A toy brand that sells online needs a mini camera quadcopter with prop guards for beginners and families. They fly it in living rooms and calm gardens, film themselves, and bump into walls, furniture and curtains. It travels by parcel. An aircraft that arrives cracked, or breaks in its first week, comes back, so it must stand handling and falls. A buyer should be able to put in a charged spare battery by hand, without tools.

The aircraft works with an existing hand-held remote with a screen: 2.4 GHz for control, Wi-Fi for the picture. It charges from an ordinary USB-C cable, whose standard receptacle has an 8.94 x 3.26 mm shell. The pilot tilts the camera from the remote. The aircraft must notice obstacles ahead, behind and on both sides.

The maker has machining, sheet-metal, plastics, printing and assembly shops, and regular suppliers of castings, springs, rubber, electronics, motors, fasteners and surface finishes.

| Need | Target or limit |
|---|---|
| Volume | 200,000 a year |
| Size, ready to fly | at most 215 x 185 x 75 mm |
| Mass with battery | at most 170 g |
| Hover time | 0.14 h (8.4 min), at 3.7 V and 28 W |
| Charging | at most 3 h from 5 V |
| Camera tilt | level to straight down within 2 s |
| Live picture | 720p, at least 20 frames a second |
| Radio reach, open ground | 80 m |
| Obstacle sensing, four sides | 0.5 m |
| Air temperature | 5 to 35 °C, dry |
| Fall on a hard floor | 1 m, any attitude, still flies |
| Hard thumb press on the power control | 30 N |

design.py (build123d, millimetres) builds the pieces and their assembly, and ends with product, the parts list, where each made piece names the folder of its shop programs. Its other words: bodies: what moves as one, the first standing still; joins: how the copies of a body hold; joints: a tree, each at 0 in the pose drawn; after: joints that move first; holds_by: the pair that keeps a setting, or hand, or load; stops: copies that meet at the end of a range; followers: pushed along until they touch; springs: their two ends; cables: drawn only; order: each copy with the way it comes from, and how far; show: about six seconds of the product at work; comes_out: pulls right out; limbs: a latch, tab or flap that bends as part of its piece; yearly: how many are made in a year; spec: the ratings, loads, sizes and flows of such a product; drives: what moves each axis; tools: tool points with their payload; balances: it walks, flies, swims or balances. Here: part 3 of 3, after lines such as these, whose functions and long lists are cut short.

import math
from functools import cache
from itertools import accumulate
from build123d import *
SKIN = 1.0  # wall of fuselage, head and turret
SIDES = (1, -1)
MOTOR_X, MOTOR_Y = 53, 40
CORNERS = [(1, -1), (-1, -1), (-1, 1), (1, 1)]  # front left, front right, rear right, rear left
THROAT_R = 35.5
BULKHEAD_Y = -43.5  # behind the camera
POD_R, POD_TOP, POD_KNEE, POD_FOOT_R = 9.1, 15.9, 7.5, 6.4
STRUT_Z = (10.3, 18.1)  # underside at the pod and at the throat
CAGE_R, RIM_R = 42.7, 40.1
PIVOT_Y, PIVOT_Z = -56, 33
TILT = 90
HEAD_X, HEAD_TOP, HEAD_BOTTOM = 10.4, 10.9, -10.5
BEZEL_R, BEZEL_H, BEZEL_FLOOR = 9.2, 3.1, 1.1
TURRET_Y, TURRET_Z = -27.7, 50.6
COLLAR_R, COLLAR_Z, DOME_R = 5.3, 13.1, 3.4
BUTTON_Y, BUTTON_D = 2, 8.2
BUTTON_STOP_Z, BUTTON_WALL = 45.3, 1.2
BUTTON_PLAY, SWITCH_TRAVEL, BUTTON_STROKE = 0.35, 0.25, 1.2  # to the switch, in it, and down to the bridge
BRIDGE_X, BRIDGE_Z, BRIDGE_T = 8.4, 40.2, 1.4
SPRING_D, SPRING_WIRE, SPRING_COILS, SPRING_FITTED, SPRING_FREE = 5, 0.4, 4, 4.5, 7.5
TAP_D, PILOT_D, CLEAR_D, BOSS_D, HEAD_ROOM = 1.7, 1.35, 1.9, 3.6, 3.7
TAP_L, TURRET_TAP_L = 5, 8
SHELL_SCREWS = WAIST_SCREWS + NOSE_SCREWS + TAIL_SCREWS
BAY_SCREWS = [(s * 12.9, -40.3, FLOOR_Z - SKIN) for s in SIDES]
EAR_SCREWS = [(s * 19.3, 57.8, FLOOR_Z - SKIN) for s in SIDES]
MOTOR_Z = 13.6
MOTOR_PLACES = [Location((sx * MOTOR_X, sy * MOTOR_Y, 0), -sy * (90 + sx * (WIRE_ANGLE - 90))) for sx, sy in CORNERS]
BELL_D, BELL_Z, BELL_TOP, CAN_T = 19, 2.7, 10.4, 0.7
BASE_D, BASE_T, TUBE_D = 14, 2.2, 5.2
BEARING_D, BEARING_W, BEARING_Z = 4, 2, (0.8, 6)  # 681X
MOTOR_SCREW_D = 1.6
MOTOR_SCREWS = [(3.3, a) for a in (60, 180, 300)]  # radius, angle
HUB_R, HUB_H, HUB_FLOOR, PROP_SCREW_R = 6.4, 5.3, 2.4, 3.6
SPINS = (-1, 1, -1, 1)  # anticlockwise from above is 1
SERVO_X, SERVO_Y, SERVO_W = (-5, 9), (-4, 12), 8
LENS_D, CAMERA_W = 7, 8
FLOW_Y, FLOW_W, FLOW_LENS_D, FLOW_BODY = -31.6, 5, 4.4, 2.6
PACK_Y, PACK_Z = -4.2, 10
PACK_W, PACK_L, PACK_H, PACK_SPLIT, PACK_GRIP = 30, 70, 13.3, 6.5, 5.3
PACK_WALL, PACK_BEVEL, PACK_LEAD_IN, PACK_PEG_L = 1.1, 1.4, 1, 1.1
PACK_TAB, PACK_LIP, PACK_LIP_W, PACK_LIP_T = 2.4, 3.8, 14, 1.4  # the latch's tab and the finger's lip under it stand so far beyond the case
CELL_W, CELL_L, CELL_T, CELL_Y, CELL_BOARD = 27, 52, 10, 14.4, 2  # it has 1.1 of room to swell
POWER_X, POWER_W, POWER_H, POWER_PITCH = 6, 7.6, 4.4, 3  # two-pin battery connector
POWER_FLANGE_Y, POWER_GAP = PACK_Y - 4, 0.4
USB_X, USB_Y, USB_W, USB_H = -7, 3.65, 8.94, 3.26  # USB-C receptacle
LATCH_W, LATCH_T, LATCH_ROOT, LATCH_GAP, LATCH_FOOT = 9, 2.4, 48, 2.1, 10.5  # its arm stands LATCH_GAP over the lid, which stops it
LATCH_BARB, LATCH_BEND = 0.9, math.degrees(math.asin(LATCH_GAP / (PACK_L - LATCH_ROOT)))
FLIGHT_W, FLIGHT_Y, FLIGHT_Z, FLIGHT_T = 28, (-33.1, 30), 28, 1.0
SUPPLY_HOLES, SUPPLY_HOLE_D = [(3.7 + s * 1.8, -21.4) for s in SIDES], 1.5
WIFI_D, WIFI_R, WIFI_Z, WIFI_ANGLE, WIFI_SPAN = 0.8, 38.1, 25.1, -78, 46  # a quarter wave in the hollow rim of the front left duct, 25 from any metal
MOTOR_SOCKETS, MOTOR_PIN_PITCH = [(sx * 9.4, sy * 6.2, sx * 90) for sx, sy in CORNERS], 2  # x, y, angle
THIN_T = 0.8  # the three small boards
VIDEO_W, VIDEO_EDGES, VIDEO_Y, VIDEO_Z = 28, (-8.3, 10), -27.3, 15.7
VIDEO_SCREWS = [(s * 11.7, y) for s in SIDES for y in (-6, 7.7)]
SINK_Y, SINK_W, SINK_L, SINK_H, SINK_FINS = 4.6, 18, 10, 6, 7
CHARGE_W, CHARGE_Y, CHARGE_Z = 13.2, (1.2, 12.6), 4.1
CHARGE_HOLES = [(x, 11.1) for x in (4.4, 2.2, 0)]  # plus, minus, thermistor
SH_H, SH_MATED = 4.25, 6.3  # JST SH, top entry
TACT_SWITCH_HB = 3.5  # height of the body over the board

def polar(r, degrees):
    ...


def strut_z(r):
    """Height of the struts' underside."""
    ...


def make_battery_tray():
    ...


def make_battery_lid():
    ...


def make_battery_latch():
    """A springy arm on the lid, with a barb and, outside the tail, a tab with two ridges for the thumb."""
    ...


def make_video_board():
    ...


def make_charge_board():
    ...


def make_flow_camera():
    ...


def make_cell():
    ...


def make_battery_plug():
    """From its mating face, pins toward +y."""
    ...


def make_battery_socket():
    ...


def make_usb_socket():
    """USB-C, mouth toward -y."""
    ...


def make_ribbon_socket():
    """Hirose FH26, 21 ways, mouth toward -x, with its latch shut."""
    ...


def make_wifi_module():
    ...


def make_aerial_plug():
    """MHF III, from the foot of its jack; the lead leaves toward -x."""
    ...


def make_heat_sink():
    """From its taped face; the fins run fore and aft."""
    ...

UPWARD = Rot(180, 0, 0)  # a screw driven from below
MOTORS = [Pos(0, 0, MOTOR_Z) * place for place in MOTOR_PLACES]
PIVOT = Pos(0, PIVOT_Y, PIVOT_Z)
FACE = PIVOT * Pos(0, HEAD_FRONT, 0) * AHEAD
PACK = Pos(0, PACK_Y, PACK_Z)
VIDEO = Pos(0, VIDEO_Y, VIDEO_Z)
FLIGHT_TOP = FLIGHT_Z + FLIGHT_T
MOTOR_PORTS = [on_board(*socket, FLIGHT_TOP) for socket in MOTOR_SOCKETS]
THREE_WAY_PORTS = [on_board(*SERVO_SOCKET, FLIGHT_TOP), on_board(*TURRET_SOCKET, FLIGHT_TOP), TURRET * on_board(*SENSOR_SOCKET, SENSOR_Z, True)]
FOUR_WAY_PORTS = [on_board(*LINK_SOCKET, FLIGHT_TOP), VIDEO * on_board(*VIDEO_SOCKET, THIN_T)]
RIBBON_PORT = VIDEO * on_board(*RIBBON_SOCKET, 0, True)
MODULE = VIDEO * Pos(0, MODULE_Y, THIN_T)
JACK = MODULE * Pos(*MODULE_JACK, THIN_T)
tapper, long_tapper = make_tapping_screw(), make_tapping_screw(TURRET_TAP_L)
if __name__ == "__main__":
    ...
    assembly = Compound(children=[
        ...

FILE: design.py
        VIDEO * make_video_board(),  # Video board-1
        *[VIDEO * Pos(x, y, 0) * UPWARD * tapper for x, y in VIDEO_SCREWS],  # Board screw
        MODULE * make_wifi_module(),  # Wi-Fi module-1
        JACK * make_aerial_plug(),  # Aerial plug-1
        VIDEO * Pos(0, SINK_Y, 0) * UPWARD * make_heat_sink(),  # Heat sink-1
        RIBBON_PORT * make_ribbon_socket(),  # Ribbon socket-1
        Pos(0, FLOW_Y, VIDEO_Z - FLOW_BODY - 0.7) * UPWARD * make_flow_camera(),  # Downward camera-1
        *[Pos(*place) * UPWARD * tapper for place in SHELL_SCREWS],  # Shell screw
        *[Pos(*place) * UPWARD * tapper for place in BAY_SCREWS + EAR_SCREWS],  # Belly screw
        PACK * Pos(POWER_X, -POWER_GAP, PACK_SPLIT) * make_battery_plug(),  # Battery plug-1
        PACK * make_battery_tray(),  # Battery tray-1
        PACK * make_battery_lid(),  # Battery lid-1
        PACK * Pos(0, 0, PACK_H) * make_battery_latch(),  # Battery latch-1
        PACK * Pos(0, CELL_Y, PACK_WALL + CELL_T / 2) * make_cell(),  # Cell-1
        PACK * Pos(POWER_X, 0, PACK_SPLIT) * make_battery_socket(),  # Battery socket-1
        PACK * Pos(USB_X, 0, CHARGE_Z) * make_charge_board(),  # Charge board-1
        PACK * Pos(USB_X, USB_Y, CHARGE_Z + THIN_T) * make_usb_socket(),  # USB socket-1
    ])


def copies(name, count, first=1):
    return [f"{name}-{k}" for k in range(first, first + count)]


def at(place, x, y, z):
    return [round(v, 2) for v in (place * Pos(x, y, z)).position]


def way(place, x, y, z):
    return [round(v, 3) for v in ((place * Pos(x, y, z)).position - place.position).normalized()]


def made(folder, material, finish):
    return {"folder": folder, "material": material, "finish": finish}


def bought(name, material, finish, grams, **more):
    return {"bought": name, "material": material, "finish": finish, "grams": grams, **more}


def tapped(places, z0, z1):
    return [{"male": False, "d": MOTOR_SCREW_D, "pitch": 0.35, "from": [x, y, z0], "to": [x, y, z1]} for x, y in places]


def put(names, come_from, travel):
    return {"put": names if isinstance(names, list) else [names], "from": come_from, "travel": travel}


GREY, DARK, BLACK = "#b4b4b6 plastic", "#48484a plastic", "#2c2c2e plastic"
UP, DOWN, FORE, AFT = [0, 0, 1], [0, 0, -1], [0, -1, 0], [0, 1, 0]
MOTOR = "brushless outrunner motor 1503, 8000 KV, 3.7 V 4 A, shaft 1.5"
SERVO = "hobby servo 2 g, coreless, plastic gears 200:1, 3.7 V, 0.015 N m"
SWITCH = "tactile switch 6 x 6 x 4.3, surface mount, 1.6 N"

ROTOR_NAMES = ["front left rotor", "front right rotor", "rear right rotor", "rear left rotor"]
PROPELLERS = ["Propeller CW-1", "Propeller CCW-1", "Propeller CW-2", "Propeller CCW-2"]
STANDING = [[f"Motor {part}-{k}" for part in ("base", "stator", "windings")] + copies("Motor bearing", 2, 2 * k - 1) for k in (1, 2, 3, 4)]
TURNING = [[f"Motor {part}-{k}" for part in ("bell", "magnets", "shaft", "clip")] for k in (1, 2, 3, 4)]
HEAD = ["Head front-1", "Head rear-1", "Bezel-1", "Window-1", "Lens ring-1", "Front camera-1", "Servo case-1", *copies("Head screw", 2)]
BATTERY = ["Battery tray-1", "Battery lid-1", "Battery latch-1", "Cell-1", "Battery socket-1", "Charge board-1", "USB socket-1"]
PRESS = BUTTON_PLAY + SWITCH_TRAVEL
CORE_D = 0.5


def motor_leads():
    """Three phases from each stator, down into the strut's channel, through the notch in the throat and up the wing root to their plug."""
    for (sx, sy), place, port in zip(CORNERS, MOTOR_PLACES, MOTOR_PORTS):
        rise = (THROAT_R - POD_R, 0, STRUT_Z[1] - STRUT_Z[0])
        for side in (-1, 0, 1):
            y = side * 0.9
            yield {"d": 0.8, "finish": "grey plastic", "through": [
                ["frame", at(place, 5.6, y, MOTOR_Z + 1.5), way(place, 1, 0, 0)],
                ["frame", at(place, 14, y, strut_z(14) + 1.7), way(place, 1, 0, 0)],
                ["frame", at(place, 21, y, strut_z(21) + 1.45), way(place, *rise)],
                ["frame", at(place, THROAT_R + 0.8, y, strut_z(THROAT_R + 0.8) + 1.5), way(place, *rise)],
                ["frame", [sx * 28, sy * 4.9 - sx * side * 0.95, 22.8], [-0.93 * sx, 0, 0.37]],
                ["frame", at(port, -side * MOTOR_PIN_PITCH, -4.6, 1), way(port, 0, 1, 0)],
            ]}


def into(port, x):
    """The end of a core that comes into a top-entry plug."""
    return ["frame", at(port, x, 0.45, SH_MATED), way(port, 0, 0, -1)]


def out_of(port, x):
    return ["frame", at(port, x, 0.45, SH_MATED), way(port, 0, 0, 1)]


def through_trunnion(u, z):
    """Out of the head along its axis, where a core only twists, and aft in the right cheek; u is its place in the row."""
    return [["camera", at(PIVOT, -11, -u, z), [-1, 0, 0]], ["frame", at(PIVOT, -14.2 - u, 3.6, z), AFT], ["frame", [-14 - u, -40.5, PIVOT_Z + z], AFT]]


def loom(colours, route):
    """32 AWG cores side by side; route gives the way of the core that stands at a pin of the plug."""
    return [{"d": CORE_D, "finish": f"{colour} plastic", "through": route(k - (len(colours) - 1) / 2)} for k, colour in enumerate(colours)]


def servo_core(pin):
    u = pin * CORE_D
    return [["camera", at(PIVOT, SERVO_X[0], 7.5 + u, 0.6), [-1, 0, 0]], ["camera", at(PIVOT, -8 - u, 3.8, 0.7), FORE], *through_trunnion(-u, 0.8),
            ["frame", [-11.8 + u, -33.2 - u, 39], [0.7, 0.6, 0.1]], into(THREE_WAY_PORTS[0], -pin)]


def link_core(pin):
    return [out_of(FOUR_WAY_PORTS[1], pin), ["frame", [1.5 - pin, -37.6, 33], [0.2, 0.1, 1]], ["frame", [4.8 - pin, -34, 39.4], [0.6, 0.8, 0]], into(FOUR_WAY_PORTS[0], pin)]


def turret_core(pin):
    """About 100 long, with its slack in a loop under the roof: the shell lies beside the frame while it is plugged."""
    u = -pin * CORE_D
    return [out_of(THREE_WAY_PORTS[2], pin), ["frame", [3 + u, -13, 41], [0.5, 1, -0.3]], ["frame", [5.2 + u, 2, 37.6], AFT], ["frame", [6 + u, 17, 38.4], AFT],
            ["frame", [7.5 + u, 20, 36], DOWN], ["frame", [7.5 + u, 15, 34], FORE], ["frame", [6 + u, -12, 34], FORE],
            ["frame", [1.5 + u, -27, 39], FORE], into(THREE_WAY_PORTS[1], pin)]


def in_rim(angle, z):
    """A point of the coaxial lead in the hollow rim of the front left duct."""
    x, y = polar(WIFI_R, angle)
    return ["frame", [round(MOTOR_X + x, 2), round(y - MOTOR_Y, 2), z], [round(v, 3) for v in polar(1, angle + 90)] + [0]]


# Rails
#   VBAT  3.0 to 4.2 V, 10 A in hover, 19 A at most: cell (19.5 A), its protection, keyed socket and plug, two 20 AWG leads, flight board planes.
#   AUX   VBAT behind a 1.5 A fuse and a transistor that the controller switches, 1 A: servo, turret, video board and the shunts' amplifiers.
#   +3V0  3.0 V, 60 mA: flight board regulator; controller, gyro, barometer and radio.
#   +3V3  3.3 V, 450 mA: buck-boost converter on the video board; Wi-Fi module, on its heat sink, and both cameras.
#   VBUS  5 V, 0.6 A: USB-C socket to the switching charger in the pack, which gives the cell 0.7 A through a 1.5 A fuse and 26 AWG leads.
# Loads
#   Four motors, 4 A each: a bridge of six transistors of 12 A or more, 30 milliohms a path, with its own controller, 6.5 A Pico-Lock plug, three 26 AWG leads along the strut.
#     A shunt, its amplifier and a comparator hold each bridge to 4.5 A, pulse by pulse, also with the propeller jammed; a second comparator finds the rotor.
#   Tilt servo, 0.3 A: AUX and a pulse from the controller, three-way lead through the right trunnion.
#   Video board, 0.55 A: AUX and a serial line each way, four-way lead through the deck. Its aerial: coaxial lead into the front left duct's rim.
#   Front camera: JPEG on the module's parallel camera port, 25 frames of 60 kB a second, 21-way ribbon with a loop under the head.
#   Downward camera: SPI, soldered under the video board.
#   Turret, 60 mA in pulses: AUX and one data line, divided down to 3 V on the flight board, three-way lead through the roof.
#   Power button: input of the controller; held for 2 s it stops all four bridges and AUX, or wakes them. The motors have no brakes or encoders.
CABLES = [
    *motor_leads(),
    *({"d": 1.6, "finish": f"{colour} rubber", "through": [
        ["frame", [POWER_X + s * POWER_PITCH / 2, POWER_FLANGE_Y - 2.2, PACK_Z + PACK_SPLIT], FORE], ["frame", [x + 0.5, y + 4.8, 21], [0, -0.7, 0.7]], ["frame", [x, y, FLIGHT_Z], UP]]}
      for s, (x, y), colour in zip(SIDES, SUPPLY_HOLES, ("red", "black"))),
    *({"d": 1.6, "finish": f"{colour} rubber", "through": [
        ["battery", at(PACK, POWER_X + s * POWER_PITCH / 2, y, PACK_SPLIT), FORE] for y in (CELL_Y, 7)]} for s, colour in zip(SIDES, ("red", "black"))),
    *({"d": 0.8, "finish": f"{colour} plastic", "through": [
        ["battery", at(PACK, USB_X + x, CELL_Y, 8.4), FORE], ["battery", at(PACK, USB_X + x, y, CHARGE_Z + THIN_T), DOWN]]}
      for (x, y), colour in zip(CHARGE_HOLES, ("red", "black", "white"))),
    *loom(("orange", "red", "brown"), servo_core),
    *loom(("black", "blue", "yellow", "red"), link_core),
    *loom(("black", "red", "white"), turret_core),
    {"d": 0.2, "finish": "orange plastic", "through": [
        ["camera", at(PIVOT, 0, -5.2, -CAMERA_W / 2 - 0.8), DOWN], ["camera", at(PIVOT, 0, -0.3, HEAD_BOTTOM + SKIN), DOWN], ["camera", at(PIVOT, 0, -0.3, HEAD_BOTTOM - 0.2), DOWN],
        ["frame", [0, -50.5, 12.8], AFT], ["frame", [0, BULKHEAD_Y - 0.6, VIDEO_Z - 0.5], AFT], ["frame", at(RIBBON_PORT, -1.9, 0, 0.5), AFT]]},
    {"d": WIFI_D, "finish": "grey plastic", "through": [
        ["frame", at(JACK, -2.8, 0, 0.9), [-1, 0, 0]], ["frame", [-9.4, -21.6, 20.4], [0, -0.7, 0.7]], ["frame", [-3, -23, 24], [1, -0.2, 0.5]], ["frame", [3, -27.6, 25.7], [0.8, -0.6, 0]],
        ["frame", [10.5, -30.6, 25.7], [0.9, -0.45, 0]], in_rim(180, 25.7), in_rim(205, 25.7), in_rim(232, WIFI_Z), in_rim(WIFI_ANGLE - WIFI_SPAN / 2, WIFI_Z)]},
]

product = {
    "name": "Mini camera quadcopter with prop guards",
    "yearly": 200000,
    "pieces": {
        "Duct frame": made("duct_frame", "ABS", GREY),
        "Upper shell": made("upper_shell", "ABS", GREY),
        "Belly cover": made("belly_cover", "ABS", GREY),
        "Cage": made("cage", "PC", BLACK),
        "Foot": made("foot", "TPE", "#a8a8aa rubber"),
        "Propeller CW": made("propeller_cw", "PP", DARK),
        "Propeller CCW": made("propeller_ccw", "PP", DARK),
        "Head front": made("head_front", "ABS", DARK),
        "Head rear": made("head_rear", "ABS", DARK),
        "Bezel": made("bezel", "ABS", BLACK),
        "Window": made("window", "acrylic", "#3a3e46 smoked clear"),
        "Lens ring": made("lens_ring", "ABS", "chrome"),
        "Turret cap": made("turret_cap", "ABS", DARK),
        "Turret base": made("turret_base", "ABS", DARK),
        "Turret dome": made("turret_dome", "PC", "#c4c4c8 plastic"),
        "Emitter hood": made("emitter_hood", "PC", BLACK),
        "Power button": made("power_button", "ABS", GREY),
        "Button bridge": made("button_bridge", "ABS", DARK),
        "Button spring": made("button_spring", "stainless steel 304", "steel"),
        "Battery tray": made("battery_tray", "ABS", GREY),
        "Battery lid": made("battery_lid", "ABS", GREY),
        "Battery latch": made("battery_latch", "ABS", GREY),
        "Flight board": made("flight_board", "FR4", "green"),
        "Video board": made("video_board", "FR4", "green"),
        "Turret board": made("turret_board", "FR4", "green"),
        "Charge board": made("charge_board", "FR4", "green"),
        "Motor base": bought(MOTOR, "aluminium", "aluminium", 0.75, threads=tapped([polar(r, a) for r, a in MOTOR_SCREWS], 0, BASE_T)),
        "Motor stator": bought(MOTOR, "silicon steel", "dark green paint", 1.5),
        "Motor windings": bought(MOTOR, "copper", "copper", 1.0),
        "Motor bearing": bought(MOTOR, "bearing steel", "steel", 0.13),
        "Motor bell": bought(MOTOR, "aluminium and steel", "aluminium", 1.9, threads=tapped([(s * PROP_SCREW_R, 0) for s in SIDES], BELL_TOP, BELL_TOP - 1.8)),
        "Motor magnets": bought(MOTOR, "neodymium", "nickel", 1.2),
        "Motor shaft": bought(MOTOR, "hardened steel", "chrome", 0.22),
        "Motor clip": bought(MOTOR, "spring steel", "blackened steel", 0.01),
        "Servo case": bought(SERVO, "PA6", "blue plastic", 1.8),
        "Servo output": bought(SERVO, "acetal", "white plastic", 0.1),
        "Servo horn": bought(SERVO, "acetal", "white plastic", 0.1),
        "Front camera": bought("camera module 720p, OV5640 with JPEG encoder and regulators, on a 21-way ribbon, 3.3 V 0.3 W", "plastic and glass", "black plastic", 0.6),
        "Downward camera": bought("optical flow camera module, SPI, surface mount, 3.3 V 0.05 W", "plastic and glass", "black plastic", 0.25),
        "Wi-Fi module": bought("Wi-Fi module ESP32-S3-MINI-1U-N4R2, MHF III jack, 3.3 V 1.1 W", "FR4 and tinplate", "nickel", 1.1),
        "Heat sink": bought("self-adhesive heat sink 18 x 10 x 6", "aluminium", "black paint", 1.15),
        "Barometer foam": bought("self-adhesive open-cell foam pad 5 x 5.4 x 3", "foam", "black rubber", 0.01),
        "Infrared emitter": bought("infrared LED 3 mm, 940 nm, 60 mA pulsed, 0.01 W", "epoxy", "clear", 0.1),
        "Infrared receiver": bought("infrared receiver module 38 kHz, 3 mm round head, 3.7 V", "epoxy", "black plastic", 0.1),
        "Receiver sleeve": bought("foam sleeve 8 x 3.8 x 11", "foam", "black rubber", 0.03),
        "Switch body": bought(SWITCH, "PA6", "black plastic", 0.25),
        "Switch plunger": bought(SWITCH, "acetal", "grey plastic", 0.025),
        "Cell": bought("lithium polymer pouch cell 102752, 3.7 V, 1300 mAh, 15 C, with protection board and thermistor", "foil pouch, lithium polymer", "silver foil", 26),
        "Battery plug": bought("two-pin battery connector, polarised, plug, 15 A, 30 A peak", "PA6 and brass", "white plastic", 0.4),
        "Battery socket": bought("two-pin battery connector, polarised, socket, 15 A, 30 A peak", "PA6 and brass", "white plastic", 0.4),
        "USB socket": bought("USB-C receptacle, six pins, 5 V 3 A", "stainless steel", "steel", 0.4),
        "Motor socket": bought("Molex Pico-Lock socket 2.0 mm, three ways, 6.5 A", "PA6", "black plastic", 0.15),
        "Motor plug": bought("Molex Pico-Lock plug 2.0 mm, three ways, 6.5 A", "PA6", "white plastic", 0.1),
        "Three-way socket": bought("JST SH socket, top entry, three ways, 1 A", "PA6", "#e8e0c8 plastic", 0.06),
        "Three-way plug": bought("JST SH plug, three ways, 1 A", "PBT", "white plastic", 0.04),
        "Four-way socket": bought("JST SH socket, top entry, four ways, 1 A", "PA6", "#e8e0c8 plastic", 0.07),
        "Four-way plug": bought("JST SH plug, four ways, 1 A", "PBT", "white plastic", 0.05),
        "Ribbon socket": bought("Hirose FH26 ribbon socket, 21 ways, 0.3 mm, with latch", "LCP", "black plastic", 0.04),
        "Radio aerial": bought("wire aerial 2.4 GHz, quarter wave", "copper", "white plastic", 0.06),
        "Wi-Fi aerial": bought("wire aerial 2.4 GHz, quarter wave, on a 0.81 coaxial lead", "copper", "grey plastic", 0.06),
        "Aerial plug": bought("MHF III coaxial plug, crimped on the aerial's lead", "brass", "gold", 0.02),
        "Damper": bought("hollow silicone damping grommet 6.4 x 6.4, neck 4.8, Shore 30 A", "silicone", "blue rubber", 0.06),
        "Damper screw": bought(f"washer-head screw for plastics {TAP_D} x {TAP_L}", "steel", "zinc steel", 0.18,
                               threads=[{"male": True, "d": TAP_D, "pitch": -0.765, "from": [0, 0, 0], "to": [0, 0, -TAP_L]}]),
        "Motor screw": {"bought": "ISO7045 M1.6x3"},  # with a locking patch on the thread
        "Propeller screw": {"bought": "ISO7045 M1.6x4", "finish": "blackened steel"},  # with a locking patch on the thread
        **{name: {"bought": f"TAPPING {TAP_D}x{TAP_L}"} for name in ("Shell screw", "Belly screw", "Board screw", "Head screw", "Bridge screw")},
        "Turret screw": {"bought": f"TAPPING {TAP_D}x{TURRET_TAP_L}"},
    },
    "bodies": {
        "frame": ["Duct frame-1"],
        **{name: [*TURNING[k], PROPELLERS[k], *copies("Propeller screw", 2, 2 * k + 1)] for k, name in enumerate(ROTOR_NAMES)},
        "camera": HEAD,
        "button": ["Power button-1"],
        "plunger": ["Switch plunger-1"],
        "battery": BATTERY,
    },
    "joins": [
        *([cage, half, "snap"] for cage in copies("Cage", 2) for half in ("Upper shell-1", "Duct frame-1")),  # the clips spring over both halves of the rim
        *([foot, "Duct frame-1", "press"] for foot in copies("Foot", 4)),
        ["Wi-Fi aerial-1", "Duct frame-1", "glue"],
        ["Bezel-1", "Head front-1", "glue"],
        ["Lens ring-1", "Bezel-1", "glue"],
        ["Front camera-1", "Head front-1", "glue"],
        ["Servo case-1", "Head rear-1", "glue"],
        ["Heat sink-1", "Video board-1", "glue"],  # thermal tape
        ["Barometer foam-1", "Flight board-1", "glue"],
        ["Turret dome-1", "Turret cap-1", "glue"],
        *([hood, "Turret cap-1", "glue"] for hood in copies("Emitter hood", 4)),
        *([part, "Turret board-1", "solder"] for part in [*copies("Infrared emitter", 4), "Infrared receiver-1", "Three-way socket-3"]),
        *([part, "Flight board-1", "solder"] for part in [*copies("Motor socket", 4), *copies("Three-way socket", 2), "Four-way socket-1", "Switch body-1", "Radio aerial-1"]),
        *([part, "Video board-1", "solder"] for part in ["Four-way socket-2", "Ribbon socket-1", "Wi-Fi module-1", "Downward camera-1"]),
        # A plug is held by its contacts and the lock of its housing, and can be pulled out again
        *([f"{kind} plug-{k + 1}", f"{kind} socket-{k + 1}", "press"] for kind, count in (("Motor", 4), ("Three-way", 3), ("Four-way", 2)) for k in range(count)),
        ["Aerial plug-1", "Wi-Fi module-1", "press"],
        ["USB socket-1", "Charge board-1", "solder"],
        ["Cell-1", "Battery tray-1", "glue"],  # double-sided tape
        # Ultrasonic welds: lid and latch have their energy directors as moulded, standing in the faces into which they melt
        ["Battery lid-1", "Battery tray-1", "weld"],
        ["Battery latch-1", "Battery lid-1", "weld"],
    ],
    "joints": [
        *({"name": name, "type": "hinge", "on": "frame", "moves": name, "at": at(place, 0, 0, BEARING_Z[1]), "axis": [0, 0, spin]} for name, place, spin in zip(ROTOR_NAMES, MOTORS, SPINS)),
        {"name": "camera tilt", "type": "hinge", "on": "frame", "moves": "camera", "at": [0, PIVOT_Y, PIVOT_Z], "axis": [1, 0, 0], "range": [0, TILT]},
        # Before the switch clicks, the board sinks REST_GAP on its dampers onto the deck's ribs; pressed harder, the button goes on to BUTTON_STROKE and its bridge
        {"name": "power button", "type": "slide", "on": "frame", "moves": "button", "at": [0, BUTTON_Y, BUTTON_STOP_Z], "axis": DOWN, "range": [0, PRESS]},
        {"name": "switch", "type": "slide", "on": "frame", "moves": "plunger", "at": [0, BUTTON_Y, FLIGHT_TOP + TACT_SWITCH_HB], "axis": DOWN, "range": [0, SWITCH_TRAVEL]},
        {"name": "battery", "type": "slide", "on": "frame", "moves": "battery", "at": at(PACK, 0, PACK_L / 2, PACK_SPLIT), "axis": AFT, "range": [0, PACK_L], "comes_out": True, "after": {"latch": LATCH_BEND}, "holds_by": ["Battery latch-1", "Upper shell-1"]},
    ],
    # The arm bends along its whole length, until its tip lies on the lid
    "limbs": [{"name": "latch", "of": "Battery latch-1", "box": [[-LATCH_W, LATCH_ROOT, 0], [LATCH_W, PACK_L + PACK_TAB + 1, 7]],
               "at": at(PACK, 0, LATCH_ROOT, PACK_H + LATCH_GAP + LATCH_T / 2), "axis": [-1, 0, 0], "range": [0, LATCH_BEND]}],
    "followers": [{"joint": "switch", "between": ["Switch plunger-1", "Power button-1"], "toward": -1}],  # the switch's own dome returns it
    "springs": [{"copy": "Button spring-1", "from": ["frame", [0, BUTTON_Y, BRIDGE_Z + BRIDGE_T]], "to": ["button", [0, BUTTON_Y, BRIDGE_Z + BRIDGE_T + SPRING_FITTED]]}],
    "stops": [
        {"joint": "power button", "at": 0, "between": ["Power button-1", "Upper shell-1"]},
        {"joint": "power button", "at": PRESS, "between": ["Power button-1", "Switch plunger-1"]},
        {"joint": "battery", "at": 0, "between": ["Battery lid-1", "Duct frame-1"]},
    ],
    "drives": [
        *({"joint": name, "by": [f"Motor stator-{k + 1}", f"Motor magnets-{k + 1}"], "rated": 0.0027, "peak": 0.0044, "speed": 122000} for k, name in enumerate(ROTOR_NAMES)),
        {"joint": "camera tilt", "by": ["Servo case-1", "Servo output-1"], "rated": 0.005, "peak": 0.015, "speed": 60},
    ],
    "tools": [{"on": "Window-1", "at": at(FACE, 0, 0, BEZEL_H), "payload_kg": 0}],
    "balances": True,
    "cables": CABLES,
    "order": [
        put("Duct frame-1", UP, 1),
        *(put(STANDING[k] + TURNING[k], UP, 30) for k in range(4)),
        put(copies("Motor screw", 12), DOWN, 20),
        put(copies("Foot", 4), DOWN, 8),
        {"group": "video board", "steps": [
            put("Video board-1", UP, 1),
            put(["Wi-Fi module-1", "Four-way socket-2"], UP, 10),
            put(["Ribbon socket-1", "Downward camera-1", "Heat sink-1"], DOWN, 10),
            put("Four-way plug-2", UP, 10),
            put("Aerial plug-1", UP, 10),
        ]},
        put("@video board", DOWN, 20),  # the free ends of its two leads go up through the deck's windows
        put(copies("Board screw", 4), DOWN, 20),
        put("Wi-Fi aerial-1", UP, 15),
        {"group": "flight board", "steps": [
            put("Flight board-1", UP, 1),
            put([*copies("Motor socket", 4), *copies("Three-way socket", 2), "Four-way socket-1", "Radio aerial-1"], UP, 10),
            put(["Switch body-1", "Switch plunger-1"], UP, 10),
            put("Barometer foam-1", UP, 10),
            put(copies("Damper", 4), UP, 10),
        ]},
        put("@flight board", UP, 20),
        put(copies("Damper screw", 4), UP, 20),
        put("Battery plug-1", DOWN, 15),
        *({"put": [f"Motor plug-{k + 1}"], "path": [[7 * sx, 0, 0], [0, 0, 15]]} for k, (sx, _) in enumerate(CORNERS)),
        {"group": "head", "steps": [
            put("Head front-1", UP, 1),
            put("Front camera-1", AFT, 15),
            put("Bezel-1", FORE, 8),
            put("Window-1", FORE, 8),
            put("Lens ring-1", FORE, 8),
            put(["Servo case-1", "Servo output-1", "Servo horn-1"], AFT, 15),
            put("Head rear-1", AFT, 20),
            put(copies("Head screw", 2), AFT, 20),
        ]},
        put("@head", UP, 30),  # its ribbon is latched from below, while the belly is still off
        put("Belly cover-1", DOWN, 30),
        put(copies("Belly screw", 4), DOWN, 20),
        put(["Three-way plug-1", "Four-way plug-1"], UP, 25),
        {"group": "top", "steps": [
            put("Upper shell-1", UP, 1),
            {"group": "turret", "steps": [
                put("Turret cap-1", UP, 1),
                put("Turret dome-1", DOWN, 20),
                {"group": "turret board", "steps": [
                    put("Turret board-1", UP, 1),
                    put([*copies("Infrared emitter", 4), "Infrared receiver-1"], UP, 10),
                    put("Receiver sleeve-1", UP, 15),
                    put("Three-way socket-3", DOWN, 10),
                    put("Three-way plug-3", DOWN, 10),
                ]},
                put("@turret board", DOWN, 20),
                put("Turret base-1", DOWN, 15),
                *(put(f"Emitter hood-{k + 1}", [round(v) for v in polar(1, 90 * k)] + [0], 15) for k in range(4)),
            ]},
            put("@turret", UP, 15),
            put(copies("Turret screw", 2), DOWN, 40),
            put("Power button-1", DOWN, 30),
            put("Button spring-1", DOWN, 30),
            put("Button bridge-1", DOWN, 30),
            put(copies("Bridge screw", 2), DOWN, 30),
        ]},
        put("Three-way plug-2", UP, 15),
        put("@top", UP, 30),
        put(copies("Shell screw", 6), DOWN, 40),
        put(PROPELLERS, UP, 45),
        put(copies("Propeller screw", 8), UP, 45),
        put(copies("Cage", 2), UP, 50),
        {"group": "pack", "steps": [
            put("Battery tray-1", UP, 1),
            put("Cell-1", UP, 15),
            {"group": "charge board", "steps": [put("Charge board-1", UP, 1), put("USB socket-1", UP, 10)]},
            put("@charge board", UP, 15),
            put("Battery socket-1", UP, 15),
            {"group": "lid", "steps": [put("Battery lid-1", UP, 1), put("Battery latch-1", UP, 10)]},
            put("@lid", UP, 15),
        ]},
        put("@pack", AFT, 75),
    ],
    "show": [
        {"move": {"power button": PRESS}, "seconds": 0.3},
        {"move": {"power button": 0}, "light": True, "seconds": 0.3},
        {"move": {name: 720 for name in ROTOR_NAMES}, "seconds": 1.4, "steady": True},
        {"move": {"camera tilt": TILT, **{name: 2160 for name in ROTOR_NAMES}}, "seconds": 2, "steady": True},
        {"move": {"camera tilt": 0, **{name: 3600 for name in ROTOR_NAMES}}, "seconds": 2, "steady": True},
    ],
    "spec": {"size": [2 * (MOTOR_X + CAGE_R), 2 * (MOTOR_Y + CAGE_R), TURRET_Z + COLLAR_Z + DOME_R], "grams": 152, "volts": 3.7, "watts": 28, "run_hours": 0.14},
}
